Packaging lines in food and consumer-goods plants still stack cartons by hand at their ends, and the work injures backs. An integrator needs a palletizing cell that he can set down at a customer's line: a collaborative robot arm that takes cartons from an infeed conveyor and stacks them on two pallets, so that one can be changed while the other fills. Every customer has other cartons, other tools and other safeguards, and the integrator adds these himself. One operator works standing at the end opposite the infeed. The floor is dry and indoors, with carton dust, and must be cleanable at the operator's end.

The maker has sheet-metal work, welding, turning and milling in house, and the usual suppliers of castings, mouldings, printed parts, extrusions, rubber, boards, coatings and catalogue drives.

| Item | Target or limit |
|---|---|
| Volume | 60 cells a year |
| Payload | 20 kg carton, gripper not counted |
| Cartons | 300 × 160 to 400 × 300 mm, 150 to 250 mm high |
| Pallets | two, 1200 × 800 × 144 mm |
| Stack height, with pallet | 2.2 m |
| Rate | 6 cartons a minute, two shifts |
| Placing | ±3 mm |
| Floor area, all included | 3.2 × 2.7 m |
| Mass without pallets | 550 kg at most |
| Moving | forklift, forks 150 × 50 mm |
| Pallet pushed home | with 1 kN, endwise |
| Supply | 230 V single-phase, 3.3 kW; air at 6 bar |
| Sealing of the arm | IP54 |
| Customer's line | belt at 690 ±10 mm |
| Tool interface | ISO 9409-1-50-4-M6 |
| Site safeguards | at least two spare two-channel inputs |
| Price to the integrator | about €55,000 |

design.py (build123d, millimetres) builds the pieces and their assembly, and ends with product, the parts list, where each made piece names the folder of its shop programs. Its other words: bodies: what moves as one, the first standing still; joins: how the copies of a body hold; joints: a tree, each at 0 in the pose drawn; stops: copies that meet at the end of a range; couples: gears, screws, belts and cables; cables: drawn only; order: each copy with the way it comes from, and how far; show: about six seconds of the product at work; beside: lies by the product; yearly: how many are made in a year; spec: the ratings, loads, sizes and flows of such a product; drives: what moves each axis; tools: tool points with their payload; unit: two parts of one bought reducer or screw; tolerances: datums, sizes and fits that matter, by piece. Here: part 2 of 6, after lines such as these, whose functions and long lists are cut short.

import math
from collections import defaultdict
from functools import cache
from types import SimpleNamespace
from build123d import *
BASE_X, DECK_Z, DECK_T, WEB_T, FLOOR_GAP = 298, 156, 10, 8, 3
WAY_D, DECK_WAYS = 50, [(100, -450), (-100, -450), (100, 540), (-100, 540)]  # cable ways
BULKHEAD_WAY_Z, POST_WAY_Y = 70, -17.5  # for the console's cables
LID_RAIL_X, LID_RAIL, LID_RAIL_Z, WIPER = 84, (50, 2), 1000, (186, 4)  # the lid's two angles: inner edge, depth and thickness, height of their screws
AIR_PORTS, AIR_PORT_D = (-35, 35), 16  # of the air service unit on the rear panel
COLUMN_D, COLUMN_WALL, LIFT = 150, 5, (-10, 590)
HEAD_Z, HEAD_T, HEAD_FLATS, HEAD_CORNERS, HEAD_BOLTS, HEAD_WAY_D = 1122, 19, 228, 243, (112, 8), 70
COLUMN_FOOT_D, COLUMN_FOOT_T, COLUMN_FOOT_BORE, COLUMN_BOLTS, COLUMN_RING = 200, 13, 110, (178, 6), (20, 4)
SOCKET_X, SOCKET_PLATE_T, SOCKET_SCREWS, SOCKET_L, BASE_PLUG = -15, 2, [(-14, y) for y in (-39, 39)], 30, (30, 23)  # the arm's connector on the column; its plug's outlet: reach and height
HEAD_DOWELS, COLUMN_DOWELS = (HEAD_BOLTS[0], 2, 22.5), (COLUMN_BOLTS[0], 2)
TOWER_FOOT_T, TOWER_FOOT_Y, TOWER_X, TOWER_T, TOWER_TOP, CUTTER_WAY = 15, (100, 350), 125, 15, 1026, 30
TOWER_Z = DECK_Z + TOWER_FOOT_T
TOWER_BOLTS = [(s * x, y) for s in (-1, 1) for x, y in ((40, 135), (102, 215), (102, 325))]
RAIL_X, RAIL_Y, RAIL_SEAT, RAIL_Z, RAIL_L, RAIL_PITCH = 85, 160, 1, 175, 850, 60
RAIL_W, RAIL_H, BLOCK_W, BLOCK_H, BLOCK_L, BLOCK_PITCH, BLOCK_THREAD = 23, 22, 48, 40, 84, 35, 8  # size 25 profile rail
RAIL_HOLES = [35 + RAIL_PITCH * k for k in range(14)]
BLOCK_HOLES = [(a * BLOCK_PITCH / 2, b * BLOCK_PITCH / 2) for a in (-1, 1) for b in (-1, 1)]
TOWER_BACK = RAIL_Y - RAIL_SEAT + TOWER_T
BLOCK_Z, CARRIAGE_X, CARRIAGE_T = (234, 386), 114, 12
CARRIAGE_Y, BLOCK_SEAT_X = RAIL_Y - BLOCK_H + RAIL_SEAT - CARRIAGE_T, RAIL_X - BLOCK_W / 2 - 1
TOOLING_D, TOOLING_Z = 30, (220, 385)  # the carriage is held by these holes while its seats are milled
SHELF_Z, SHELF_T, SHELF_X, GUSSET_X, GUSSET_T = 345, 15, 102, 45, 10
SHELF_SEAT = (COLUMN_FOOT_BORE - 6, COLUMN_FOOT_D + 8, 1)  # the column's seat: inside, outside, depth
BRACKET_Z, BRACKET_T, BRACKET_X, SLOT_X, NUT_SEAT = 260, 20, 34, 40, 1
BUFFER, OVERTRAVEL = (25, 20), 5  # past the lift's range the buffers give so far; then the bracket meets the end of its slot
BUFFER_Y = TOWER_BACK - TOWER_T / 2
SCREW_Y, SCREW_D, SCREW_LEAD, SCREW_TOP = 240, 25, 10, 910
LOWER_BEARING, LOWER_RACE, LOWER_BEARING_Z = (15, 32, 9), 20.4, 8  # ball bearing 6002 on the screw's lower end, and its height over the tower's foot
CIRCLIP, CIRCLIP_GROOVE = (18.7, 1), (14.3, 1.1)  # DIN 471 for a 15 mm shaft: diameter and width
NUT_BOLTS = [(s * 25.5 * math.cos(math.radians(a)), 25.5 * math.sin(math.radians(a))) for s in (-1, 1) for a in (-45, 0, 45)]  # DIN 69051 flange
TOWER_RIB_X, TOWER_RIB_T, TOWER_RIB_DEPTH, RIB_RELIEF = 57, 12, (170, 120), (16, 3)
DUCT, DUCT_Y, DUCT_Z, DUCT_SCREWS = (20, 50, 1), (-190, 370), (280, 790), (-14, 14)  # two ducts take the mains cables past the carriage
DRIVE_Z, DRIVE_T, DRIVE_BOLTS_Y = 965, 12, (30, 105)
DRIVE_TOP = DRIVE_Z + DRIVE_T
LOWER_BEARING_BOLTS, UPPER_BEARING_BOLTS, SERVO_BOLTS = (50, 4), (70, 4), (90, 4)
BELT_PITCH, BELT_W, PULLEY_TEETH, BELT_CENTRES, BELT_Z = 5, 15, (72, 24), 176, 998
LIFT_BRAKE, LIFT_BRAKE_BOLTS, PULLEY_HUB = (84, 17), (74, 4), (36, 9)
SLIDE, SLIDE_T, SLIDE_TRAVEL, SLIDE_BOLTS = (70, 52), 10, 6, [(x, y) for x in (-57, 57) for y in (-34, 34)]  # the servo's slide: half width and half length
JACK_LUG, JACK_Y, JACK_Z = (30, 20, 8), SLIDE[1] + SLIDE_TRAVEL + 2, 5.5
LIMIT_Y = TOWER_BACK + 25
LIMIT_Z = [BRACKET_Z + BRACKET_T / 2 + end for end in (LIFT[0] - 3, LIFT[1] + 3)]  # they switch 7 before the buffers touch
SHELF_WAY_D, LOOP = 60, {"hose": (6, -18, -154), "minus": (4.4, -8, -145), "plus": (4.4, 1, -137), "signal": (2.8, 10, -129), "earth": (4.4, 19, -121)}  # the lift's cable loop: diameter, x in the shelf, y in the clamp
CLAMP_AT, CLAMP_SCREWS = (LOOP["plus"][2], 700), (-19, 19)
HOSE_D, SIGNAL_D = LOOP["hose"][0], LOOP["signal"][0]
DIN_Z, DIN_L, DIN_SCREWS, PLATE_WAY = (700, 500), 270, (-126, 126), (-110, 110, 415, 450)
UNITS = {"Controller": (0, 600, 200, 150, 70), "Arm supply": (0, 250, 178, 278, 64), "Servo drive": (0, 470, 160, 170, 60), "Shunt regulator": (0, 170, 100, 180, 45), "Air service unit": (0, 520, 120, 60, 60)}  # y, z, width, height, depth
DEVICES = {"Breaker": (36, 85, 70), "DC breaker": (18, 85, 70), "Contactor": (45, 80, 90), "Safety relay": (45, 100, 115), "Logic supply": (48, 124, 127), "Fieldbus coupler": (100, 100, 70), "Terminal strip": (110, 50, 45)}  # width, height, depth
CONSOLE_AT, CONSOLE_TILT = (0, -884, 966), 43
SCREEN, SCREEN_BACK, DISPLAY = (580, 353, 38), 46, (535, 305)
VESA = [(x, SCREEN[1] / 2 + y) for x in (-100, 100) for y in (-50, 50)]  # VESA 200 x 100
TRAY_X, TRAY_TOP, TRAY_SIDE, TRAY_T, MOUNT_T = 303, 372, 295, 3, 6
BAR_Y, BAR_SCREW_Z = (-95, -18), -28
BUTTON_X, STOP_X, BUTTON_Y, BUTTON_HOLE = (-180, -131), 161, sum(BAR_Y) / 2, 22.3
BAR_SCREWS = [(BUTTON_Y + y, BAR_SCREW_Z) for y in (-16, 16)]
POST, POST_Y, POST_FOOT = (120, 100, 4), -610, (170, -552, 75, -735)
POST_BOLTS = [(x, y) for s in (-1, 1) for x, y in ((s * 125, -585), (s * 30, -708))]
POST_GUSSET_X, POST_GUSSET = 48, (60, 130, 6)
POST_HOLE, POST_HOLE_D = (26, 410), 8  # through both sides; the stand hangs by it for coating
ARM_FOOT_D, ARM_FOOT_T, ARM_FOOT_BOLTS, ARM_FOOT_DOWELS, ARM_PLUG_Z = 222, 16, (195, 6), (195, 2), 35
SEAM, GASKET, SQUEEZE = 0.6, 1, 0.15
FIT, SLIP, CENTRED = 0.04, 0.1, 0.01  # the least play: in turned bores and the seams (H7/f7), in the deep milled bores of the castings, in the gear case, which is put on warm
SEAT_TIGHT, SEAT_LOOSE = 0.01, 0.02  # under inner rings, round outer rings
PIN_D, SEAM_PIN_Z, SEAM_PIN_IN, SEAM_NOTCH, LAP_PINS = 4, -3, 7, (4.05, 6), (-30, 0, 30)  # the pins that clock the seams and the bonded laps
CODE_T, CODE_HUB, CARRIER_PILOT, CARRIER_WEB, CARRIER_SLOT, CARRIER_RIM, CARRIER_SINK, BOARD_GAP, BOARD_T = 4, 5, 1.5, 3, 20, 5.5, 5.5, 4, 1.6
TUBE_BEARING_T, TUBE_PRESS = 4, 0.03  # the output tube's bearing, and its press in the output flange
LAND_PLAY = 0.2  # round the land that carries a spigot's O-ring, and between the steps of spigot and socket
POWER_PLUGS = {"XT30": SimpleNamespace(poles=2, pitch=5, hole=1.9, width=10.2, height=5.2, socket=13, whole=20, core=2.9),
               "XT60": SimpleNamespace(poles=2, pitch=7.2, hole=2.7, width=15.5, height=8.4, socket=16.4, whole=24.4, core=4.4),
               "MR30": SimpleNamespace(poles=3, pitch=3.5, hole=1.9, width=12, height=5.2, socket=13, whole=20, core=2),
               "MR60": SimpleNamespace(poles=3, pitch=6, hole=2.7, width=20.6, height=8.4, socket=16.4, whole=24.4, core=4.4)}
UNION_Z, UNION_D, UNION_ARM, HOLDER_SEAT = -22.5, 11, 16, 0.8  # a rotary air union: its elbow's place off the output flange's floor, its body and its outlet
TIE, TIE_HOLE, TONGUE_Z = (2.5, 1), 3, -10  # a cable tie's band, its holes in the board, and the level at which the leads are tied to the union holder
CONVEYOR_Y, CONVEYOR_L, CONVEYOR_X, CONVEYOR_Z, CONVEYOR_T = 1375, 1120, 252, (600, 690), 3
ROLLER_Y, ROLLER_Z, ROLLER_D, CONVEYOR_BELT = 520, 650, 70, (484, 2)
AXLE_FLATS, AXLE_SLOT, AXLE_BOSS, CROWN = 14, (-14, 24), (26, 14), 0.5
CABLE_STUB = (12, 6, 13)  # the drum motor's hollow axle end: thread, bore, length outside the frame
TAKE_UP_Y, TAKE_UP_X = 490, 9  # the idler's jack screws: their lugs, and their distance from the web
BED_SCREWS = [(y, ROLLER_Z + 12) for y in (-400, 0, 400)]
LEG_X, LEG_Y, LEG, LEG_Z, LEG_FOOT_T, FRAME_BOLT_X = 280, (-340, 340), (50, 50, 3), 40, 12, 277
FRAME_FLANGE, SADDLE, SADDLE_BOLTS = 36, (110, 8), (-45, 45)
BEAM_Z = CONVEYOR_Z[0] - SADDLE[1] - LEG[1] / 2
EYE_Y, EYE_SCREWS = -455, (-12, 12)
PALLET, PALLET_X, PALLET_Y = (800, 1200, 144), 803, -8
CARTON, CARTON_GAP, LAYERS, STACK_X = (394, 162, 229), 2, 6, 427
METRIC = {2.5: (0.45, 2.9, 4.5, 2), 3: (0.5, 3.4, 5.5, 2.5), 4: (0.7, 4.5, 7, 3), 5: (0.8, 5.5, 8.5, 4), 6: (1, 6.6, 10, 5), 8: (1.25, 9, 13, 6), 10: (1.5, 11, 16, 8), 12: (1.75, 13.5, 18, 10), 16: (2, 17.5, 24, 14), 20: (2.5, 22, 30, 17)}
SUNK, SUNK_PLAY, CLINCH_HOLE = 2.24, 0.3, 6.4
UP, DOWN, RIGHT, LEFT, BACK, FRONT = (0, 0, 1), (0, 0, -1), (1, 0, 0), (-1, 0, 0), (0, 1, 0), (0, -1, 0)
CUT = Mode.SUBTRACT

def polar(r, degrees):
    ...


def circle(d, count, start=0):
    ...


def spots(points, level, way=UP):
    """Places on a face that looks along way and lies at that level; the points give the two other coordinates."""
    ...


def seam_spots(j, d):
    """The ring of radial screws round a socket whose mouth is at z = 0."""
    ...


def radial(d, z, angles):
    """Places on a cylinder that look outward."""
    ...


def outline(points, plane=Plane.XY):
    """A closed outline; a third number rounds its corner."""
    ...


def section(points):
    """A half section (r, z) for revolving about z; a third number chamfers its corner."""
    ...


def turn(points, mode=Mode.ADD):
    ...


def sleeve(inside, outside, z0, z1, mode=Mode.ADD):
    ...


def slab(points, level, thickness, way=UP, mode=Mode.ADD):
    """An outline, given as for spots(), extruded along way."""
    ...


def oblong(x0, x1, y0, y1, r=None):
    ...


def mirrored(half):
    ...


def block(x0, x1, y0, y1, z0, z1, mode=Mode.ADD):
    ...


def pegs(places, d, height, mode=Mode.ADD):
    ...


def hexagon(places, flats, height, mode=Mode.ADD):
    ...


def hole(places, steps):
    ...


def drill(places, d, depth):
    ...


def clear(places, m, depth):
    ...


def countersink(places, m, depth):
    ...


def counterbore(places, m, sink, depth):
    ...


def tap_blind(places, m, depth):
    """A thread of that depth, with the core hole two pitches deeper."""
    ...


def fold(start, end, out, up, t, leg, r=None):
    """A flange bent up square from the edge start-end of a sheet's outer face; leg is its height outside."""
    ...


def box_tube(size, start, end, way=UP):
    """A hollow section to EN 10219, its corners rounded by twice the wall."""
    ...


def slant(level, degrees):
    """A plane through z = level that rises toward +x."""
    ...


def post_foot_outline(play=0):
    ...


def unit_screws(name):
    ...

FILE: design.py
def make_cable_clamp():
    with BuildPart() as clamp:  # its two halves are drawn as one
        block(0, 3, -22, 22, CLAMP_SCREWS[0] - 7, CLAMP_SCREWS[1] + 7)
        slab(oblong(-22, 22, -12, 12, 2), 0, 20, RIGHT)
        clear(spots([(0, z) for z in CLAMP_SCREWS], 3, RIGHT), 5, 3)
        for d, _, y in LOOP.values():
            drill(spots([(10, y - CLAMP_AT[0])], 12), d + 0.1, 24)
    return clamp.part


def make_unit(name):
    """A boxed unit, standing out along +x."""
    _, _, width, height, depth = UNITS[name]
    with BuildPart() as unit:  # its mounting brackets are drawn as ears, and its terminals are left off
        block(0, 3, -width / 2, width / 2, -height / 2 - 16, height / 2 + 16)
        slab(oblong(-width / 2, width / 2, -height / 2, height / 2, 4), 0, depth, RIGHT)
        if name == "Air service unit":
            pegs(spots([(depth / 2 + 6, 0)], -height / 2, DOWN), 40, 70)
            pegs(spots([(depth / 2 + 6, 0)], height / 2), 34, 40)
            pegs(spots([(0, 0)], depth, RIGHT), 42, 18)
            pegs(spots([(y, 0) for y in AIR_PORTS], 0, LEFT), AIR_PORT_D, 14)
        else:
            for k in range(-2, 3):
                block(depth - 3, depth, k * width / 7 - 3, k * width / 7 + 3, 20 - height / 2, height / 2 - 20, CUT)
        clear(spots([(y - UNITS[name][0], z - UNITS[name][1]) for y, z in unit_screws(name)], 3, RIGHT), 5, 3)
    return unit.part


def make_din_rail():
    """A top-hat rail to EN 60715, 35 x 7.5."""
    with BuildPart() as rail:
        half = [(0, 13.5), (6.5, 13.5), (6.5, 17.5), (7.5, 17.5), (7.5, 12.5), (1, 12.5)]
        slab(half + [(x, -z) for x, z in reversed(half)], -DIN_L / 2, DIN_L, BACK)
        clear(spots([(y, 0) for y in DIN_SCREWS], 1, RIGHT), 5, 1)
    return rail.part


def make_device(name):
    """A unit that clips on a top-hat rail."""
    width, height, depth = DEVICES[name]
    half = [(7.5, 17.5), (6.5, 17.5), (6.5, 16.9), (4.5, 17.6), (4.5, 18.7), (14, 18.7), (14, 20.5), (3, 20.5), (3, height / 2), (depth * 0.7, height / 2), (depth * 0.7, 22), (depth, 22)]
    with BuildPart() as device:
        slab(half + [(x, -z) for x, z in reversed(half)], -width / 2, width, BACK)
    return device.part


# ================================================================ Lift: a welded tower with two rails, and a welded carriage on a ball screw
def make_tower_foot():
    """Its toes are short and are slotted under the rails, so that the cutter runs out of the rail seats with its collet above them."""
    with BuildPart() as plate:
        slab(oblong(-TOWER_X - 10, TOWER_X + 10, *TOWER_FOOT_Y, 10), 0, TOWER_FOOT_T)
        for x in (-RAIL_X, RAIL_X):
            slab(oblong(x - CUTTER_WAY / 2, x + CUTTER_WAY / 2, 0, RAIL_Y + 3, 3), 0, TOWER_FOOT_T, UP, CUT)
        clear(spots(TOWER_BOLTS, TOWER_FOOT_T), 10, TOWER_FOOT_T)
        drill(spots([(x, SCREW_Y + y) for x, y in circle(*LOWER_BEARING_BOLTS, 45)], TOWER_FOOT_T), 5, TOWER_FOOT_T)
    return plate.part


def make_tower_plate():
    """From the foot of its front face."""
    height = TOWER_TOP - TOWER_Z
    with BuildPart() as plate:
        slab([(-TOWER_X, 0), (TOWER_X, 0), (TOWER_X, height, 10), (-TOWER_X, height, 10)], 0, TOWER_T, BACK)
        for half, beyond in ((SLOT_X, OVERTRAVEL), (BUFFER[0] / 2 + 5, BUFFER[1])):
            slab(oblong(-half, half, BRACKET_Z + LIFT[0] - beyond - TOWER_Z, BRACKET_Z + BRACKET_T + LIFT[1] + beyond - TOWER_Z, 4), 0, TOWER_T, BACK, CUT)
        for x in (-RAIL_X, RAIL_X):
            block(x - RAIL_W / 2 - 0.05, x + RAIL_W / 2 + 0.05, 0, RAIL_SEAT, 0, height, CUT)
            drill(spots([(x, RAIL_Z + z - TOWER_Z) for z in RAIL_HOLES], RAIL_SEAT, FRONT), 6, TOWER_T)
        for s in (-1, 1):
            tap_blind(spots([(TOWER_T / 2, LID_RAIL_Z - TOWER_Z)], s * TOWER_X, (s, 0, 0)), 6, 12)
        tap_blind(spots([(TOWER_T / 2, z + by - TOWER_Z) for z in DUCT_Z for by in DUCT_SCREWS], TOWER_X, RIGHT), 5, 10)
    return plate.part


def make_tower_rib(stock=0):
    """Its top is milled after welding, square to the rails; the cutter starts in a relief, clear of the tower plate."""
    height, (relief, floor) = DRIVE_Z - TOWER_Z + stock, (RIB_RELIEF[0], DRIVE_Z - TOWER_Z - RIB_RELIEF[1])
    with BuildPart() as rib:
        slab([(0, 8), (8, 0), (TOWER_RIB_DEPTH[0], 0), (TOWER_RIB_DEPTH[1], height), (relief, height), (relief, floor), (0, floor)], -TOWER_RIB_T / 2, TOWER_RIB_T, RIGHT)
        drill(spots([(LIMIT_Y - TOWER_BACK, z - TOWER_Z) for z in LIMIT_Z], TOWER_RIB_T / 2, RIGHT), 12, TOWER_RIB_T)
        for z in (170, 430):
            slab(oblong(45, 100, z, z + 200, 25), -TOWER_RIB_T / 2, TOWER_RIB_T, RIGHT, CUT)
        tap_blind(spots([(0, y) for y in DRIVE_BOLTS_Y], height), 6, 16)
    return rib.part


def drive_plate_bolts():
    return [(s * TOWER_RIB_X, TOWER_BACK + y - SCREW_Y) for s in (-1, 1) for y in DRIVE_BOLTS_Y]


def make_drive_plate():
    """From its underside on the ball screw's axis. It floats on the ribs in wide holes, and is screwed down with the carriage at the top, so that the screw stands in line."""
    with BuildPart() as plate:
        slab(oblong(-SLIDE[0], SLIDE[0], TOWER_BACK + 2 - SCREW_Y, BELT_CENTRES + JACK_Y + JACK_LUG[2] + 4, 8), 0, DRIVE_T)
        drill(spots([(0, 0)], DRIVE_T), 38, DRIVE_T)
        slab(oblong(-42, 42, BELT_CENTRES - 42 - SLIDE_TRAVEL, BELT_CENTRES + 42 + SLIDE_TRAVEL, 6), 0, DRIVE_T, UP, CUT)
        drill(spots([(x, BELT_CENTRES + y) for x, y in SLIDE_BOLTS], DRIVE_T), 6, DRIVE_T)
        drill(spots(circle(*LIFT_BRAKE_BOLTS), DRIVE_T), 4, DRIVE_T)
        drill(spots(drive_plate_bolts(), DRIVE_T), 8, DRIVE_T)
        countersink(spots(circle(*UPPER_BEARING_BOLTS, 45), DRIVE_T), 6, DRIVE_T)
    return plate.part


def make_servo_slide():
    """The servo hangs from it; a jack screw draws it back to tension the belt, and stays as its stop."""
    with BuildPart() as plate:
        slab(oblong(-SLIDE[0], SLIDE[0], -SLIDE[1], SLIDE[1], 8), 0, SLIDE_T)
        drill(spots([(0, 0)], SLIDE_T), 70.4, SLIDE_T)
        clear(spots(circle(*SERVO_BOLTS, 45), SLIDE_T), 6, SLIDE_T)
        for x, y in SLIDE_BOLTS:
            slab(oblong(x - 3.75, x + 3.75, y - 3.75 - SLIDE_TRAVEL, y + 3.75 + SLIDE_TRAVEL, 3), 0, SLIDE_T, UP, CUT)
        drill(spots([(0, JACK_Z)], SLIDE[1], BACK), 6, SLIDE[1] - 30)
    return plate.part


def make_jack_lug():
    width, height, t = JACK_LUG
    with BuildPart() as lug:
        slab(mirrored([(width / 2, 0), (width / 2, height, 6)]), 0, t, BACK)
        clear(spots([(0, JACK_Z)], t, BACK), 6, t)
    return lug.part


def make_lift_brake():
    """Magnet, armature and counter plate of a spring-applied brake on the ball screw itself: it holds the arm without the belt."""
    d, height = LIFT_BRAKE
    with BuildPart() as brake:
        turn([(15, 0), (d / 2, 0), (d / 2, height, 0.5), (15, height), (15, 14.15), (33.5, 14.15), (33.5, 11.85), (15, 11.85)])
        countersink(spots(circle(*LIFT_BRAKE_BOLTS), height), 4, height)
    return brake.part


def make_lift_brake_disc():
    top = BELT_Z - 2 - DRIVE_TOP
    with BuildPart() as rotor:
        turn([(7.5, 0), (14, 0), (14, 12), (33, 12), (33, 14), (14, 14), (14, top), (7.5, top)])
        block(0, 9.5, -2.5, 2.5, 0, top, CUT)
    return rotor.part


def rail_section(play):
    half = [(RAIL_W / 2, 0), (RAIL_W / 2, -6), (8.5, -9), (8.5, -13), (RAIL_W / 2, -16), (RAIL_W / 2, 2 - RAIL_H), (RAIL_W / 2 - 2, -RAIL_H - play)]
    return mirrored([(x + play, y) for x, y in half])


def make_rail():
    with BuildPart() as rail:
        slab(rail_section(0), 0, RAIL_L)
        hole(spots([(0, z) for z in RAIL_HOLES], -RAIL_H, FRONT), [(5.5, 0), (5.5, -9), (3.5, -9), (3.5, -RAIL_H), (0, -RAIL_H)])
    return rail.part


def make_rail_block():
    with BuildPart() as runner:
        block(-BLOCK_W / 2, BLOCK_W / 2, -BLOCK_H, -5.5, -29, 29)
        block(-BLOCK_W / 2 + 1, BLOCK_W / 2 - 1, 1 - BLOCK_H, -5.5, -BLOCK_L / 2, BLOCK_L / 2)
        slab(rail_section(0.04), -BLOCK_L / 2, BLOCK_L, UP, CUT)
        drill(spots(BLOCK_HOLES, -BLOCK_H, FRONT), 6, BLOCK_THREAD)
    return runner.part


def carriage_screws():
    return [(x + a, z + b) for x in (-RAIL_X, RAIL_X) for z in BLOCK_Z for a, b in BLOCK_HOLES]


def make_carriage_plate():
    with BuildPart() as plate:
        slab(oblong(-CARRIAGE_X, CARRIAGE_X, BLOCK_Z[0] - BLOCK_L / 2 - SHELF_Z, BLOCK_Z[1] + 36 - SHELF_Z, 8), 0, CARRIAGE_T, BACK)
        for s in (-1, 1):
            block(*sorted((s * BLOCK_SEAT_X, s * CARRIAGE_X)), CARRIAGE_T - RAIL_SEAT, CARRIAGE_T, -SHELF_Z, SHELF_Z, CUT)
        drill(spots([(0, z - SHELF_Z) for z in TOOLING_Z], 0, FRONT), TOOLING_D, CARRIAGE_T)
        clear(spots([(x, z - SHELF_Z) for x, z in carriage_screws()], 0, FRONT), 6, CARRIAGE_T)
    return plate.part


def make_shelf():
    """The column's seat is milled after welding, square to the block seats, and is left bare."""
    with BuildPart() as plate:
        slab(mirrored([(SHELF_X, CARRIAGE_Y), (SHELF_X, -SHELF_X, 50)]), 0, SHELF_T, DOWN)
        sleeve(*SHELF_SEAT[:2], -SHELF_SEAT[2], 0, CUT)
        drill(spots([(0, 0)], 0), SHELF_WAY_D, SHELF_T)
        drill(spots(circle(*COLUMN_BOLTS, 30), 0), 8, SHELF_T)
        drill(spots(circle(*COLUMN_DOWELS), 0), 6, SHELF_T)
    return plate.part


def make_shelf_gusset():
    with BuildPart() as gusset:
        slab([(-8, 0), (0, -8), (0, -132), (-20, -132), (-185, -15), (-185, 0)], -GUSSET_T / 2, GUSSET_T, RIGHT)
    return gusset.part


def make_nut_bracket():
    """The nut's seat and bore are milled after welding."""
    with BuildPart() as plate:
        slab(mirrored([(BRACKET_X, CARRIAGE_Y + CARRIAGE_T - SCREW_Y), (BRACKET_X, 36, 15)]), 0, BRACKET_T)
        turn([(0, 0), (20, 0), (20, BRACKET_T - NUT_SEAT, 0.5), (32, BRACKET_T - NUT_SEAT), (32, BRACKET_T), (0, BRACKET_T)], CUT)
        drill(spots(NUT_BOLTS + [(0, BUFFER_Y - SCREW_Y)], BRACKET_T), 6, BRACKET_T)
    return plate.part


def make_buffer():
    d, height = BUFFER
    with BuildPart() as buffer:
        turn([(0, -9), (3, -9), (3, 0), (d / 2, 0), (d / 2, height, 1), (0, height)])
    return buffer.part


def make_ball_screw():
    """From the top of its thread, with machined ends and a key."""  # the key is drawn as one with the shaft, here and on the servo
    foot, tip = TOWER_Z + 4 - SCREW_TOP, BELT_Z + BELT_W + 2 - SCREW_TOP
    low, high, nut = (LOWER_BEARING[0] + SEAT_TIGHT) / 2, (20 + SEAT_TIGHT) / 2, DRIVE_Z - SCREW_TOP
    seat = TOWER_Z + LOWER_BEARING_Z - SCREW_TOP
    shoulder = seat + LOWER_BEARING[2]
    with BuildPart() as screw:
        turn([(0, foot), (low, foot, 0.5), (low, shoulder), (SCREW_D / 2, shoulder), (SCREW_D / 2, 0), (high, 0), (high, nut), (10, nut), (10, nut + DRIVE_T, 0.5), (7.5, nut + DRIVE_T), (7.5, tip, 0.5), (0, tip)])
        sleeve(CIRCLIP_GROOVE[0], SCREW_D, seat - CIRCLIP_GROOVE[1], seat, CUT)
        block(5, 9.4, -2.5, 2.5, nut + DRIVE_T + 2, tip - 1)
    return screw.part


def make_ball_nut():
    with BuildPart() as nut:
        turn([(SCREW_D / 2 + 0.05, -68), (20 - FIT / 2, -68, 1), (20 - FIT / 2, 0), (31, 0), (31, 12), (SCREW_D / 2 + 0.05, 12)])
        for s in (-1, 1):
            block(-31, 31, 28 * s - 4, 28 * s + 4, 0, 12, CUT)
        clear(spots(NUT_BOLTS, 12), 6, 12)
    return nut.part


def race(d, z0, z1, play=0):
    middle, w = (z0 + z1) / 2, min((z1 - z0) / 5, d / 15)  # no balls, rollers or seals are drawn
    return [(d / 2 + play, z0), (d / 2 + play, middle - w), (d / 2 + w + play, middle), (d / 2 + play, middle + w), (d / 2 + play, z1)]


def make_inner_ring(bore, d, width):
    with BuildPart() as ring:
        turn([(bore / 2, 0), *race(d, 0, width), (bore / 2, width)])
    return ring.part


def make_lower_bearing():
    """The housing of the floating support. The bearing comes on the screw, and its outer ring slides in this bore."""
    r, top = (LOWER_BEARING[1] + SEAT_LOOSE) / 2, LOWER_BEARING_Z + LOWER_BEARING[2] + 2
    with BuildPart() as unit:
        slab(oblong(-26, 26, -26, 26, 4), 0, 15)
        sleeve(0, 40, 0, top)
        turn([(0, 0), (r, 0), (r, top - 1), (r + 0.5, top), (0, top)], CUT)
        drill(spots(circle(*LOWER_BEARING_BOLTS, 45), 15), 6.5, 15)
    return unit.part


def make_lower_outer_ring():
    """Its seals lie below its faces, so that the screw's shoulder meets the inner ring only."""
    _, outside, width = LOWER_BEARING
    seal, sunk_by = outside / 2 - 2, 0.5
    with BuildPart() as ring:
        turn([*race(LOWER_RACE, sunk_by, width - sunk_by, 0.03), (seal, width - sunk_by), (seal, width), (outside / 2, width, 0.3), (outside / 2, 0, 0.3), (seal, 0), (seal, sunk_by)])
    return ring.part


def make_circlip():
    d, t = CIRCLIP
    with BuildPart() as clip:  # its lugs aren't drawn
        sleeve(CIRCLIP_GROOVE[0], d, -t, 0)
        block(0, d, -1, 1, -t, 0, CUT)
    return clip.part


def make_upper_bearing():
    height = DRIVE_Z - SCREW_TOP
    with BuildPart() as unit:
        sleeve(0, 57, 0, height)
        slab(oblong(-34, 34, -34, 34, 6), height, 15, DOWN)
        turn([(0, 0), *race(30, 0, height, 0.04), (0, height)], CUT)
        drill(spots(circle(*UPPER_BEARING_BOLTS, 45), height), 6, 15)
    return unit.part


def make_lock_nut():
    with BuildPart() as nut:
        sleeve(20, 29, 0, 1)
        hexagon(spots([(0, 0)], 1), 30, 10)
        sleeve(0, 20, 0, 11, CUT)
    return nut.part


def pulley_d(teeth):
    return teeth * BELT_PITCH / math.pi - 1.14


def pulley_screw(teeth, hub):
    """The mouth of the set screw's thread: in the hub, or level with the tips of the teeth."""
    return spots([(0, -2 - hub[1] / 2)], hub[0] / 2, RIGHT) if hub else spots([(0, BELT_W / 2)], pulley_d(teeth) / 2, RIGHT)


def make_pulley(teeth, bore, key, hub=None):
    """An HTD 5M pulley with flanges, a keyway and a set screw over the key."""
    d, low = pulley_d(teeth), -2 - (hub[1] if hub else 0)
    with BuildPart() as pulley:
        sleeve(0, d, -0.5, BELT_W + 0.5)
        pegs(spots(circle(d - 1.2, teeth), -0.5), 3.05, BELT_W + 1, CUT)
        sleeve(0, d + 6, -2, -0.5)
        sleeve(0, d + 6, BELT_W + 0.5, BELT_W + 2)
        if hub:
            sleeve(0, hub[0], low, -2)
        sleeve(0, bore, low, BELT_W + 2, CUT)
        block(0, bore / 2 + 2, -key / 2, key / 2, low, BELT_W + 2, CUT)
        drill(pulley_screw(teeth, hub), 4, (hub[0] if hub else d) / 2 - bore / 2)
    return pulley.part


def make_belt(d1, d2, centres, width, t):
    """An endless belt round two wheels, the second at y = centres."""
    lean = math.degrees(math.asin((d1 - d2) / 2 / centres))
    with BuildPart() as belt:  # the lift belt's teeth and the conveyor belt's lacing aren't drawn
        for more, mode in ((t, Mode.ADD), (0, CUT)):
            r1, r2 = d1 / 2 + more, d2 / 2 + more
            (x1, y1), (x2, y2) = polar(r1, lean), polar(r2, lean)
            with BuildSketch():
                with BuildLine():
                    ThreePointArc((-x1, y1), (0, -r1), (x1, y1))
                    Line((x1, y1), (x2, centres + y2))
                    ThreePointArc((x2, centres + y2), (0, centres + r2), (-x2, centres + y2))
                    Line((-x2, centres + y2), (-x1, y1))
                make_face()
            extrude(amount=width, mode=mode)
    return belt.part


def make_servo():
    """An 80 mm servo motor with brake: pilot 70, bolt circle 90."""
    with BuildPart() as motor:
        slab(oblong(-40, 40, -40, 40, 6), 0, 14, DOWN)
        slab([p for k in range(4) for p in (polar(47, 90 * k - 32), polar(47, 90 * k + 32))], -14, 125, DOWN)
        sleeve(0, 72, -165, -139)
        sleeve(0, 70, 0, 3)
        block(-14, 14, 38, 54, -120, -60)
        turn([(0, -100), (22.1, -100), (22.1, -19.9), (9.6, -19.9), (9.6, 3), (0, 3)], CUT)
        drill(spots(circle(*SERVO_BOLTS, 45), 0), 6, 14)
    return motor.part


def make_servo_rotor():
    with BuildPart() as rotor:
        turn([(0, -99.9), (22, -99.9), (22, -20), (9.5, -20), (9.5, 36, 0.5), (0, 36)])
        block(7, 11.4, -3, 3, 10, 35)
    return rotor.part


def make_limit_switch():
    with BuildPart() as switch:
        sleeve(0, 12, 0, 42)
        hexagon(spots([(0, 0)], TOWER_RIB_X + TOWER_RIB_T / 2 - BRACKET_X - 2), 17, 4)
        sleeve(0, 8, 42, 50)
    return switch.part


# ---- Column: a polished stainless tube with a welded flange at each end. Both are faced after welding, square to the tube
def make_tube(size, length):
    with BuildPart() as tube:
        sleeve(size[0] - 2 * size[1], size[0], 0, length)
    return tube.part


def make_column_foot(stock=0):
    with BuildPart() as flange:
        sleeve(COLUMN_FOOT_BORE, COLUMN_FOOT_D, -stock, COLUMN_FOOT_T)
        clear(spots(circle(*COLUMN_BOLTS, 30), COLUMN_FOOT_T), 8, COLUMN_FOOT_T + stock)
        drill(spots(circle(*COLUMN_DOWELS), COLUMN_FOOT_T), 6.1, COLUMN_FOOT_T + stock)
    return flange.part


def make_column_ring(stock=0):
    """Its shoulder lies on the tube's end."""
    (height, shoulder), r, bore = COLUMN_RING, COLUMN_D / 2 - COLUMN_WALL - 0.2, HEAD_WAY_D / 2
    with BuildPart() as ring:
        turn([(bore, -height, 0.5), (r, -height, 1), (r, -shoulder), (COLUMN_D / 2, -shoulder), (COLUMN_D / 2, stock, 0.5 + stock), (bore, stock, 0.5 + stock)])
        drill(spots(circle(*HEAD_BOLTS), stock), 8, height + stock)
        drill(spots(circle(*HEAD_DOWELS), stock), 6, height + stock)
    return ring.part


def make_column_head(stock=0):
    """Both faces are turned; the seats of the column and of the arm's foot are left bare."""
    a, b, t = HEAD_FLATS / 2, HEAD_CORNERS / math.sqrt(2) - HEAD_FLATS / 2, HEAD_T + 2 * stock
    with BuildPart() as plate:
        slab(mirrored([(b, -a, 40), (a, -b, 40), (a, b, 40), (b, a, 40)]), stock, t, DOWN)
        drill(spots([(0, 0)], stock), HEAD_WAY_D, t)
        clear(spots(circle(*HEAD_BOLTS), stock), 8, t)
        drill(spots(circle(*ARM_FOOT_BOLTS), stock), 10, t)
        drill(spots(circle(*ARM_FOOT_DOWELS, 30), stock), 6, t)
        drill(spots(circle(*HEAD_DOWELS), stock), 6.1, t)
        tap_blind(spots(SOCKET_SCREWS, stock), 4, 8 + stock)
    return plate.part


def make_socket_plate():
    """It bridges half of the way through the column's head; the hose passes beside it."""
    (x, y), wide = SOCKET_SCREWS[1], 20
    half = [(SOCKET_X + wide, wide, 5), (x + 6, y + 6, 4), (x - 6, y + 6, 4), (SOCKET_X - wide, wide, 5)]
    with BuildPart() as plate:
        slab(half + [(a, -b, r) for a, b, r in reversed(half)], 0, SOCKET_PLATE_T)
        drill(spots([(SOCKET_X, 0)], SOCKET_PLATE_T), BUTTON_HOLE, SOCKET_PLATE_T)
        clear(spots(SOCKET_SCREWS, SOCKET_PLATE_T), 4, SOCKET_PLATE_T)
    return plate.part


def make_base_socket():
    """The cabinet's cables end here."""
    with BuildPart() as socket:
        turn([(0, -SOCKET_L), (9.5, -SOCKET_L), (9.5, -10), (11, -10), (11, 0), (14, 0), (14, 3), (11.5, 3), (11.5, 13, 0.5), (0, 13)])
    return socket.part


def make_base_plug():
    """The arm's angled plug, in the frame of its socket."""
    reach, height = BASE_PLUG
    with BuildPart() as plug:  # its coupling ring is drawn as one with it
        turn([(11.5, 5), (14, 5, 0.5), (14, 15), (12, 15), (12, height + 11, 2), (0, height + 11), (0, 13), (11.5, 13)])
        pegs(spots([(0, height)], 0, BACK), 18, reach)
    return plug.part


def make_earth_lug():
    """A ring lug on a toothed washer."""
    with BuildPart() as lug:
        sleeve(5.3, 10, 0, 2)
        block(-2.5, 2.5, 4, 8, 1, 2)
        pegs(spots([(0, 4.6)], 6, BACK), 5.4, 8)
    return lug.part


# ================================================================ Console
def make_post_foot():
    with BuildPart() as plate:
        slab([(p[0], p[1] - POST_Y, *p[2:]) for p in post_foot_outline()], 0, DECK_T, DOWN)
        drill(spots([(0, POST_WAY_Y)], 0), WAY_D + 7, DECK_T)
        countersink(spots([(x, y - POST_Y) for x, y in POST_BOLTS], 0), 8, DECK_T)
    return plate.part


def make_post(length, hole=None):
    """The post, or its neck: square at z = 0 and mitred at the knee."""
    with BuildPart() as post:
        box_tube(POST, 0, length + POST[1])
        split(bisect_by=Plane((0, 0, length), z_dir=(0, -polar(1, CONSOLE_TILT / 2)[1], polar(1, CONSOLE_TILT / 2)[0])), keep=Keep.BOTTOM)
        if hole:
            for s in (-1, 1):
                drill(spots([hole], s * POST[0] / 2, (s, 0, 0)), POST_HOLE_D, POST[2])
    return post.part


def make_post_gusset():
    reach, height, t = POST_GUSSET
    with BuildPart() as gusset:
        slab([(0, 6), (-6, 0), (-reach, 0), (-reach, 6), (-6, height), (0, height)], -t / 2, t, RIGHT)
    return gusset.part

def make_screen_mount():
    with BuildPart() as plate:
        slab(oblong(-118, 118, -68, 68, 10), 0, MOUNT_T, DOWN)
        drill(spots([(0, 0)], 0), WAY_D + 2, MOUNT_T)
        clear(spots([(x, y - SCREEN[1] / 2) for x, y in VESA], 0), 4, MOUNT_T)
    return plate.part


def make_tray():
    t, back = TRAY_T, -SCREEN_BACK - TRAY_T
    x, top, tab = TRAY_X - 2 * t, TRAY_TOP - 2 * t, TRAY_X - 3 * t
    with BuildPart() as tray:
        slab(mirrored([(tab, BAR_Y[0] + t + 1), (tab, BAR_Y[1] - 8), (x - 45, BAR_Y[1] - 8), (x - 45, 0), (x, 0), (x, TRAY_SIDE), (x - 45, TRAY_SIDE), (x - 45, top)]), back, t)
        fold((45 - x, top, back), (x - 45, top, back), BACK, UP, t, -back)
        block(-x, x, TRAY_TOP - t, TRAY_TOP, -22, 0)
        block(-140, 140, top - 55, TRAY_TOP, back, -22, CUT)
        for s in (-1, 1):
            fold((s * x, 0, back), (s * x, TRAY_SIDE, back), (s, 0, 0), UP, t, -back)
            block(*sorted((s * (x - 40), s * TRAY_X)), 50, TRAY_SIDE - 55, back, -22, CUT)
            fold((s * tab, BAR_Y[0] + 8, back), (s * tab, BAR_Y[1] - 8, back), (s, 0, 0), UP, t, 34)
            drill(spots(BAR_SCREWS, s * (TRAY_X - t), (s, 0, 0)), CLINCH_HOLE, t)
        drill(spots([(0, SCREEN[1] / 2)], back + t), WAY_D, t)
        clear(spots(VESA, back + t), 4, t)
    return tray.part


def make_button_bar():
    t, deep = TRAY_T, SCREEN_BACK + TRAY_T
    x, y0, y1 = TRAY_X - 2 * t, BAR_Y[0] + 2 * t, BAR_Y[1] - 2 * t
    with BuildPart() as bar:
        block(-x, x, y0, y1, -t, 0)
        fold((1 - x, y0, 0), (x - 1, y0, 0), FRONT, DOWN, t, deep)
        fold((1 - x, y1, 0), (x - 1, y1, 0), BACK, DOWN, t, deep - 10)
        for s in (-1, 1):
            fold((s * x, y0 + 1, 0), (s * x, y1 - 1, 0), (s, 0, 0), DOWN, t, deep)
            clear(spots(BAR_SCREWS, s * TRAY_X, (s, 0, 0)), 5, t)
        drill(spots([(a, BUTTON_Y) for a in (*BUTTON_X, STOP_X)], 0), BUTTON_HOLE, t)
    return bar.part


def make_screen():
    width, height, depth = SCREEN
    with BuildPart() as screen:
        slab(oblong(-width / 2, width / 2, 0, height, 12), 0, depth, DOWN)
        slab(oblong(-DISPLAY[0] / 2, DISPLAY[0] / 2, (height - DISPLAY[1]) / 2, (height + DISPLAY[1]) / 2), 0, 0.5, DOWN, CUT)
        pegs(spots(VESA, -depth, DOWN), 24, SCREEN_BACK - depth)
        drill(spots(VESA, -SCREEN_BACK, DOWN), 4, 12)
    return screen.part


def make_button(mushroom):
    """A 22 mm panel button with its contact block."""
    head = [(14.5, 8), (10, 8), (10, 17), (20, 17), (20, 26), (15, 31), (0, 33)] if mushroom else [(14.5, 9, 1.5), (11.5, 9), (11.5, 12, 1), (0, 12)]
    with BuildPart() as button:
        turn([(0, -36), (9.5, -36), (9.5, -14), (11, -14), (11, 0), (14.5, 0), *head])
    return button.part


def make_button_nut():
    with BuildPart() as nut:
        hexagon(spots([(0, 0)], 0), 27, 5)
        sleeve(0, 22, 0, 5, CUT)
    return nut.part


# ================================================================ Conveyor
def make_conveyor_frame():
    """The right-hand channel, from the inner face of its web; the left one is the same piece turned round."""
    t, half, (low, high) = CONVEYOR_T, CONVEYOR_L / 2, CONVEYOR_Z
    with BuildPart() as frame:
        block(0, t, -half, half, low + 2 * t, high - 2 * t)
        fold((0, -half, high - 2 * t), (0, half, high - 2 * t), UP, RIGHT, t, 20)
        fold((0, -half, low + 2 * t), (0, half, low + 2 * t), DOWN, RIGHT, t, FRAME_FLANGE)
        for s in (-1, 1):
            slab(oblong(*sorted(s * (ROLLER_Y + end) for end in AXLE_SLOT), ROLLER_Z - AXLE_FLATS / 2 - 0.2, ROLLER_Z + AXLE_FLATS / 2 + 0.2, 3), 0, t, RIGHT, CUT)
        clear(spots(BED_SCREWS, t, RIGHT), 5, t)
        clear(spots([(FRAME_BOLT_X - CONVEYOR_X, y + b) for y in LEG_Y for b in SADDLE_BOLTS], low + t), 6, t)
        drill(spots([(s * EYE_Y + y, ROLLER_Z + 12) for s in (-1, 1) for y in EYE_SCREWS], t, RIGHT), 3, t)
    return frame.part


def make_slider_bed():
    t, x, half = 2, CONVEYOR_X - 4, ROLLER_Y - 90
    with BuildPart() as bed:
        block(-x, x, -half, half, -t, 0)
        for s in (-1, 1):
            fold((s * x, -half, 0), (s * x, half, 0), (s, 0, 0), DOWN, t, 38)
            drill(spots([(y, z - ROLLER_Z - ROLLER_D / 2 + 0.3) for y, z in BED_SCREWS], s * CONVEYOR_X, (s, 0, 0)), CLINCH_HOLE, t)
    return bed.part


def make_roller_shell():
    half, r = CONVEYOR_X - 6, ROLLER_D / 2
    with BuildPart() as shell:
        turn([(10.05, -half), (r - CROWN, -half, 1), (r, -half / 3), (r, half / 3), (r - CROWN, half, 1), (10.05, half), (10.05, half - 15), (r - 2.5, half - 15), (r - 2.5, 15 - half), (10.05, 15 - half)])
    return shell.part


def axle_ends(motor):
    """The tapped ends; the drum motor's other end is hollow, for its cable."""
    return [p for s in ((1,) if motor else (-1, 1)) for p in spots([(0, 0)], s * (CONVEYOR_X + CONVEYOR_T - 0.5), (0, 0, s))]


def make_roller_axle(motor):
    half, r = CONVEYOR_X, ROLLER_D / 2 - 4 if motor else 12.5
    with BuildPart() as axle:
        turn([(0, -half), (10, -half), (10, 21.2 - half), (r, 21.2 - half), (r, half - 21.2), (10, half - 21.2), (10, half), (0, half)])
        sleeve(0, 20, -half - CONVEYOR_T + 0.5, -half)
        sleeve(0, 20, half, half + CONVEYOR_T - 0.5)
        for s in (-1, 1):  # flats that lie in the frame's slots and take the drum's torque
            for end in (-1, 1):
                block(*sorted((s * AXLE_FLATS / 2, s * 10)), -10, 10, *sorted((end * half, end * (half + CONVEYOR_T))), CUT)
        drill(axle_ends(motor), 10, 23)
        if motor:
            thread, bore, length = CABLE_STUB
            sleeve(0, thread, -half - CONVEYOR_T - length, -half)
            drill(spots([(0, 0)], -half - CONVEYOR_T - length, DOWN), bore, 45)
    return axle.part


def make_take_up_lug():
    """It stands in the channel, from the web outward along x."""
    with BuildPart() as lug:
        slab([(0, -16), (TAKE_UP_X + 8, -10, 3), (TAKE_UP_X + 8, 10, 3), (0, 16)], -WEB_T / 2, WEB_T, BACK)
        drill(spots([(TAKE_UP_X, 0)], WEB_T / 2, BACK), 8, WEB_T)
    return lug.part


def make_cross_beam():
    half = LEG_X + LEG[0] / 2
    with BuildPart() as beam:
        box_tube(LEG, -half, half, RIGHT)
    return beam.part


def make_saddle():
    """It spreads the frame's screws, so that the trestle can't fold."""
    with BuildPart() as plate:
        slab(oblong(CONVEYOR_X - FRAME_BOLT_X, CONVEYOR_X + FRAME_FLANGE - FRAME_BOLT_X, -SADDLE[0] / 2, SADDLE[0] / 2, 4), 0, SADDLE[1], DOWN)
        drill(spots([(0, y) for y in SADDLE_BOLTS], 0), 6, SADDLE[1])
    return plate.part


def make_leg():
    with BuildPart() as leg:
        box_tube(LEG, 0, BEAM_Z - LEG[1] / 2 - LEG_Z)
    return leg.part


def make_leg_foot():
    with BuildPart() as plate:
        slab(oblong(-31, 31, -31, 31, 8), 0, LEG_FOOT_T, DOWN)
        drill(spots([(0, 0)], 0), 12, LEG_FOOT_T)
    return plate.part


def make_photo_eye():
    """A carton sensor on its own bracket, which reaches round the frame's upper flange."""
    with BuildPart() as eye:
        slab([(0, -9), (23, -9), (23, 52), (4, 52), (4, 32), (20.5, 32), (20.5, 12), (18, 12), (18, -6), (3, -6), (3, 9), (0, 9)], -19, 38, BACK)
        clear(spots([(y, 0) for y in EYE_SCREWS], 3, RIGHT), 3, 3)
        drill(spots([(y, 0) for y in EYE_SCREWS], 23, RIGHT), 9, 6)
    return eye.part


# ================================================================ What the cell handles
def make_pallet():
    """A Euro pallet to EN 13698-1."""
    width, length, height = PALLET
    lines = [(-width / 2, 100 - width / 2), (-72.5, 72.5), (width / 2 - 100, width / 2)]
    with BuildPart() as pallet:
        for x0, x1 in lines:
            block(x0, x1, -length / 2, length / 2, 0, 22)
        for y in (-length / 2, -72.5, length / 2 - 145):
            block(-width / 2, width / 2, y, y + 145, 100, 122)
            for x0, x1 in lines:
                block(x0, x1, y, y + 145, 22, 100)
        for x, board in ((-400, 145), (-214, 100), (-72.5, 145), (114, 100), (255, 145)):
            block(x, x + board, -length / 2, length / 2, 122, height)
    return pallet.part


def make_carton():
    with BuildPart() as carton:
        Box(*CARTON, align=(Align.CENTER, Align.CENTER, Align.MIN))
    return carton.part


# ================================================================ Joint housings and caps
def port_place(j):
    """The mouth of the side port, z outward."""
    return Location(Plane((j.port, 0, j.centre), x_dir=UP, z_dir=RIGHT))


def lug_spots(j, level=0):
    return [Location(slant(*j.rim)) * p for p in spots(circle(2 * j.lug_r, *j.lugs), level)]


def gear_bolts(j):
    return circle(*j.gear_bolts, 180 / j.gear_bolts[1])


def motor_pin(j):
    return -j.gear_bolts[0] / 2, 0


def socket_cut(j):
    """What is cut for a socket with its mouth at z = 0: the stepped bore for the spigot, the band's seat and the notch for the spigot's pin.
    The O-ring passes notch and screw holes untouched, and is squeezed only by the throat's lead-in behind them."""
    wide, long = j.mouth
    with BuildPart() as bore:
        turn([(0, 5), (j.socket / 2 + wide, 5), (j.socket / 2 + wide, 0), (j.socket / 2, -long), (j.socket / 2, -j.guide), (j.land / 2, -j.guide - j.throat[1]), (j.land / 2, -j.depth), (0, -j.depth)])
    with BuildPart() as seat:
        sleeve(j.band_seat, j.port_d + 4, -j.band[0], 5)
    with BuildPart() as notch:
        block(j.socket / 2 - 1, j.port_d / 2, -SEAM_NOTCH[0] / 2, SEAM_NOTCH[0] / 2, -SEAM_NOTCH[1], 5)
    return [bore.part, seat.part, notch.part]


def socket(j, place=Location()):
    with Locations(place):
        add(socket_cut(j), mode=CUT)
    countersink([place * p for p in seam_spots(j, j.band_seat)], j.seam_m, (j.band_seat - j.socket) / 2 + 1)


def housing_skin(j, stock=0):
    """The T as it is cast, with that stock on its three end faces."""
    with BuildPart() as skin:
        sleeve(0, j.d, SEAM - stock, j.rim[0] + 60)
        pegs(spots([(0, j.centre)], 0, RIGHT), j.port_d, j.port + stock)
        fillet(skin.edges().filter_by(GeomType.BSPLINE), j.blend)
        split(bisect_by=slant(*j.rim).offset(stock), keep=Keep.BOTTOM)
    return skin.part


def housing_room(j, reach=5):
    """The sand core, reaching so far past the ends."""
    r, front, back, port_r = j.d / 2 - j.wall, j.gear_d / 2 - 2, j.ring_z + j.ring[1], j.port_d / 2 - j.wall - 1
    ledge_x = j.port - j.depth - 4
    with BuildPart() as side:
        with Locations(port_place(j)):
            add(revolve(section([(0, reach), (j.ledge / 2, reach), (j.ledge / 2, ledge_x - j.port), (port_r, ledge_x - j.port - 6), (port_r, -j.port), (0, -j.port)]), Axis.Z, mode=Mode.PRIVATE))
        sleeve(0, j.d - 1, 0, back, CUT)
        block(0, 0.33 * j.d, -j.d, j.d, 0, back, CUT)
    with BuildPart() as room:
        revolve(outline([(0, -reach), (front, -reach), (front, j.ring_z - 2, 1.5), (j.ring[0] / 2, j.ring_z - 2), (j.ring[0] / 2, back), (r, back, 2), (r, j.rim[0] + 0.1 * j.d + reach), (0, j.rim[0] + 0.1 * j.d + reach)], Plane.XZ), Axis.Z)
        add(side.part)
        if j.centre - UNION_D < back < j.centre and j.port + UNION_Z < j.d / 2:  # room for the air union of the joint before
            block(0, front, -9, 9, j.ring_z - 3, back + 1)
            block(0, j.d / 2 + 1, -9, 9, j.ring_z + 1, back + 1)
        for p in lug_spots(j, -3 * j.cap_m - 2):
            with BuildSketch(Plane(p)):
                with Locations(polar(j.lug_d / 2, math.degrees(math.atan2(p.position.Y, p.position.X)))):
                    SlotCenterToCenter(j.lug_d, j.lug_d, rotation=math.degrees(math.atan2(p.position.Y, p.position.X)))
            extrude(amount=3 * j.cap_m + 2 + min(reach, 6), mode=CUT)
    return room.part


@cache
def make_housing(j):
    with BuildPart() as housing:
        add(housing_skin(j))
        add(housing_room(j), mode=CUT)
        turn([(0, 0), (j.seal / 2 + 0.5, 0), (j.seal / 2 + 0.5, SEAM), (j.seal / 2, SEAM + 0.5), (j.seal / 2, j.face), (j.gear_d / 2, j.face), (j.gear_d / 2, j.ring_z), (0, j.ring_z)], CUT)
        drill(spots(gear_bolts(j), j.ring_z, DOWN), j.gear_m, j.ring[1] + 2)
        drill(spots([motor_pin(j)], j.ring_z, DOWN), PIN_D + 0.2, j.ring[1] + 2)
        socket(j, port_place(j))
        tap_blind(lug_spots(j), j.cap_m, 2 * j.cap_m + 0.5)
    return housing.part


def cap_body(j, wall=0):
    """The cap's outside, or with a wall the room under it."""
    r, low = j.d / 2 - wall, j.rim[0] - 25
    with BuildPart() as dome:
        turn([(0, low), (r - 0.5, low), (r - 0.5 - 0.06 * (j.top[0] + 15 - low), j.top[0] + 15), (0, j.top[0] + 15)])
        split(bisect_by=slant(*j.top).offset(-wall), keep=Keep.BOTTOM)
        chamfer(dome.faces().sort_by(Axis.Z)[-1].edges(), j.cap_bevel - wall / 2)
    return dome.part


@cache
def make_cap(j):
    base = GASKET - SQUEEZE
    with BuildPart() as cap:
        sleeve(0, j.d + 3, j.rim[0] - 25, j.rim[0] + 40)
        split(bisect_by=slant(*j.rim).offset(j.cap_lip), keep=Keep.BOTTOM)
        fillet(cap.faces().sort_by(Axis.Z)[-1].edges(), j.cap_wall)
        add(cap_body(j))
        add(cap_body(j, j.cap_wall), mode=CUT)
        with BuildPart(mode=Mode.PRIVATE) as bosses:
            pegs(lug_spots(j), j.lug_d + 1, 70)
            add(cap_body(j, j.cap_wall / 2), mode=Mode.INTERSECT)
        add(bosses.part)
        split(bisect_by=slant(*j.rim).offset(base), keep=Keep.TOP)
        pegs(lug_spots(j, base + j.cap_lip), METRIC[j.cap_m][2] + 1, 70, CUT)
        clear(lug_spots(j, base + j.cap_lip), j.cap_m, j.cap_lip + 1)
    return cap.part


def make_cap_gasket(j):
    """It lies in the plane of the rim."""
    stretch = 1 / polar(1, j.rim[1])[0]
    with BuildPart() as gasket:
        with BuildSketch():
            Ellipse(j.d / 2 * stretch, j.d / 2)
            Ellipse((j.d / 2 - j.wall - 0.5) * stretch, j.d / 2 - j.wall - 0.5, mode=CUT)
            with Locations(*circle(2 * j.lug_r, *j.lugs)):
                Circle(j.lug_d / 2)
                Circle(METRIC[j.cap_m][1] / 2, mode=CUT)
        extrude(amount=GASKET)
    return gasket.part


def make_band(j):
    with BuildPart() as band:  # 3 % under size when free; drawn as it sits
        sleeve(j.band_seat - 0.2, j.port_d + 0.2, -j.band[0], 0)
    return band.part


# ================================================================ Inside the joints
def spigot(j):
    """The outside of a spigot from its tip up: the land with the O-ring's groove, and the step to the diameter that centres it."""
    r, (_, width, deep), z, step_z = (j.land - LAND_PLAY) / 2, j.cord, 2 - j.depth, LAND_PLAY - j.guide
    return [(r, -j.depth, 0.6), (r, z), (j.land / 2 - deep, z), (j.land / 2 - deep, z + width), (r, z + width), (r, step_z - 2 * j.step), ((j.socket - FIT) / 2, step_z)]


def spigot_holes(j):
    """The seam's threads and the seat of its pin; they are blind, so that no hole passes the O-ring by."""
    tap_blind(seam_spots(j, j.socket), j.seam_m, j.seam_thread)
    hole(radial(j.socket, SEAM_PIN_Z, [0]), [(PIN_D / 2, 0), (PIN_D / 2, -SEAM_PIN_IN), (0, -SEAM_PIN_IN - 0.3 * PIN_D)])


def output_bolts(j):
    return circle(*j.output_bolts, 180 / j.output_bolts[1])


def holder_d(j):
    return j.tube[0] + 7


def tube_seats(j):
    """The ground diameters of the output tube, with their ends: one for flange, hub seal and bearing, and one for the code ring."""
    return [(j.tube[0] + SEAT_TIGHT, 2 - j.floor, j.reader_z), (j.tube[0] - SEAT_TIGHT, j.reader_z, j.tube_z)]


def make_output_flange(j):
    cup, tube, pilot, seat = j.socket / 2 - j.cup_rim, j.tube[0] / 2, (j.roller[0] - FIT) / 2, HOLDER_SEAT - j.floor
    bore = (tube_seats(j)[0][0] - TUBE_PRESS) / 2
    with BuildPart() as flange:
        turn([(cup, -j.depth, 0.5), *spigot(j), ((j.socket - FIT) / 2, j.face, 0.5), (pilot, j.face), (pilot, j.face + 8, 0.5), (bore, j.face + 8, 0.4), (bore, 2 - j.floor),
              (tube - j.tube[1], 2 - j.floor), (tube - j.tube[1], seat, 0.4), (holder_d(j) / 2, seat), (holder_d(j) / 2, -j.floor, 0.3), (cup, -j.floor)])
        clear(spots(output_bolts(j), -j.floor, DOWN), j.output_m, j.floor + j.face)
        spigot_holes(j)
    return flange.part


def make_output_tube(j):
    """The output encoder's shaft. It is pressed into the output flange and runs in a ball bearing beside the code ring; it is hardened and ground, for the hub seal's lip."""
    ((seat, z0, z1), (code, _, z2)), bore = tube_seats(j), j.tube[0] / 2 - j.tube[1]
    with BuildPart() as tube:
        turn([(bore, z0, 0.3), (seat / 2, z0, 0.4), (seat / 2, z1), (code / 2, z1), (code / 2, z2, 0.4), (bore, z2, 0.3)])
    return tube.part


def shaft_plug(j):
    return POWER_PLUGS[power_plugs(j)["shaft"]]


def tie_span(j):
    """The two sides of the three leads under a tie, across the plug that they come from; the signal lead passes beside that plug."""
    plug = shaft_plug(j)
    return -plug.width / 2 - SIGNAL_D - 0.2, (plug.pitch + plug.core) / 2


def lead_circle(j):
    """The radius on which the leads lie round the hose."""
    return (HOSE_D + shaft_plug(j).core) / 2 + 0.25


def least_bend(d):
    return 3 * d + 0.6


def board_tie(j):
    """On the board's upper face behind the shaft's plug, where its wires have come down to the board; x along the leads."""
    plug = shaft_plug(j)
    return plug_place(j, "shaft") * Pos(plug.whole + math.ceil(math.sqrt(2 * (plug.height - plug.core) * least_bend(plug.core))), 0, 0)


def tie_holes(j):
    return [tuple(point(board_tie(j), (0, y + s * TIE[1] / 2, 0))[:2]) for y, s in zip(tie_span(j), (-1, 1))]


def holder_tie(j):
    """Under the union holder's tongue, x along the leads."""
    d = shaft_plug(j).core
    return Pos(lead_circle(j) + least_bend(d) + 2.5, sum(tie_span(j)) / 2, TONGUE_Z + d / 2) * Rot(180, 0, 0)


def make_cable_tie(j):
    """Drawn tight round three leads and the board, or the tongue, that they lie on."""
    (a, b), d, (width, t) = tie_span(j), shaft_plug(j).core, TIE
    loop = lambda by: [(a - by, -BOARD_T - by), (b + by, -BOARD_T - by), (b + by, d + by, 1.2 + by), (a + SIGNAL_D + 1, d + by), (a - by, SIGNAL_D + by, 1.2 + by)]
    with BuildPart() as tie:
        slab(loop(t), -width / 2, width, RIGHT)
        block(-2.2, 2.2, -2, 2, d + 0.2, d + 3.5)
        slab(loop(0), -width / 2, width, RIGHT, CUT)
    return tie.part


def make_union_holder(j):
    """From the output flange's floor: a flared mouth for the leads, a tongue that they are tied to, and an arm that holds the air union on the axis."""
    r, rim, clip, top = j.tube[0] / 2 - j.tube[1], holder_d(j) / 2 - 0.15, (UNION_D + 0.3) / 2, UNION_Z + 10
    (x, _, z), half = holder_tie(j).position, (tie_span(j)[1] - tie_span(j)[0]) / 2 - 0.1
    with BuildPart() as holder:
        turn([(r, HOLDER_SEAT), (rim, HOLDER_SEAT, 0.3), (rim, -1.7), (r, -1.7, 1.2)])
        slab([(-r - 1.2, -1), (-rim + 0.9, -1), (-clip - 2.4, top), (-clip - 0.6, top - 2), (-clip + 0.3, top)], -3.5, 7, BACK)
        slab([(r + 1.5, 0), (x + 5, 0), (x + 5, z), (x - 2.5, z), (x - 2.5, z + BOARD_T), (x + 2.5, z + BOARD_T), (x + 2.5, -1.7), (r + 1.5, -1.7)], -half, 2 * half, BACK)
        sleeve(0, UNION_D + 3.4, top - 4, top)
        turn([(0, top + 2), (clip, top + 2), (clip, top - 3.6), (clip + 0.4, top - 4), (0, top - 4)], CUT)
    return holder.part


def make_air_union():
    """A rotary elbow with two push-in ports; the axial one turns with its hose."""
    with BuildPart() as union:  # the turning port is drawn as one with the body
        turn([(0, -5.5), (UNION_D / 2, -5.5, 1), (UNION_D / 2, 10), (5, 10), (5, 14, 0.5), (0, 14)])
        pegs(spots([(0, 0)], 0, RIGHT), 10, UNION_ARM)
        drill(spots([(0, 0)], 14) + spots([(0, 0)], UNION_ARM, RIGHT), LOOP["hose"][0], 9)
        drill(spots([(0, 0)], 14), 4, 16.5)
        drill(spots([(0, 0)], UNION_ARM, RIGHT), 3.5, UNION_ARM)
    return union.part


def make_o_ring(j):
    with BuildPart() as ring:
        Torus(j.land / 2 - j.cord[2] + j.cord[0] / 2, j.cord[0] / 2)
    return ring.part


def make_lip_seal(j):
    a, b = (j.socket - FIT) / 2 - 0.2, j.seal / 2 + 0.15
    with BuildPart() as seal:
        turn([(a + 0.6, 1), (b, 1), (b, j.face), (b - 1, j.face), (b - 1, 2), (a + 1.4, 2), (a + 0.9, j.face - 0.4), (a, j.face - 0.8)])
    return seal.part


def make_hub_seal(j):
    """It keeps the reducer's grease out of the hollow shaft, and so off brake and encoders."""
    (d, width), r = j.hub_seal, j.tube[0] / 2 - 0.15
    with BuildPart() as seal:
        turn([(r + 0.8, 0), (d / 2 + 0.1, 0), (d / 2 + 0.1, -width), (d / 2 - 0.8, -width), (d / 2 - 0.8, -1), (r + 1.4, -1), (r + 0.9, 0.3 - width), (r, 0.7 - width)])
    return seal.part


def make_roller_outer_ring(j):
    _, pitch, width, spigot_d = j.roller
    r, front = (j.gear_d - SLIP) / 2, j.face + 1
    with BuildPart() as ring:
        turn([(pitch / 2 + 0.04, front), *race(pitch, j.face, j.cup_z, 0.04)[1:-1], (pitch / 2 + 0.04, j.cup_z + 1.5), ((spigot_d - CENTRED) / 2, j.cup_z + 1.5, 0.4), ((spigot_d - CENTRED) / 2, j.cup_z), (r, j.cup_z, 0.5), (r, front, 0.5)])
        counterbore(spots(gear_bolts(j), front, DOWN), j.gear_m, j.gear_sink, width - 1)
    return ring.part


def make_roller_inner_ring(j):
    bore, pitch, width, _ = j.roller
    with BuildPart() as ring:
        turn([(bore / 2, j.face, 0.5), *race(pitch, j.face, j.cup_z), (j.boss[0] / 2, j.cup_z), (j.boss[0] / 2, j.cup_z - 1), (bore / 2, j.cup_z - 1)])
        drill(spots(output_bolts(j), j.face, DOWN), j.output_m, width)
        counterbore(spots(circle(*j.cup_bolts), j.face, DOWN), j.cup_m, j.cup_m + 0.5, width)
    return ring.part
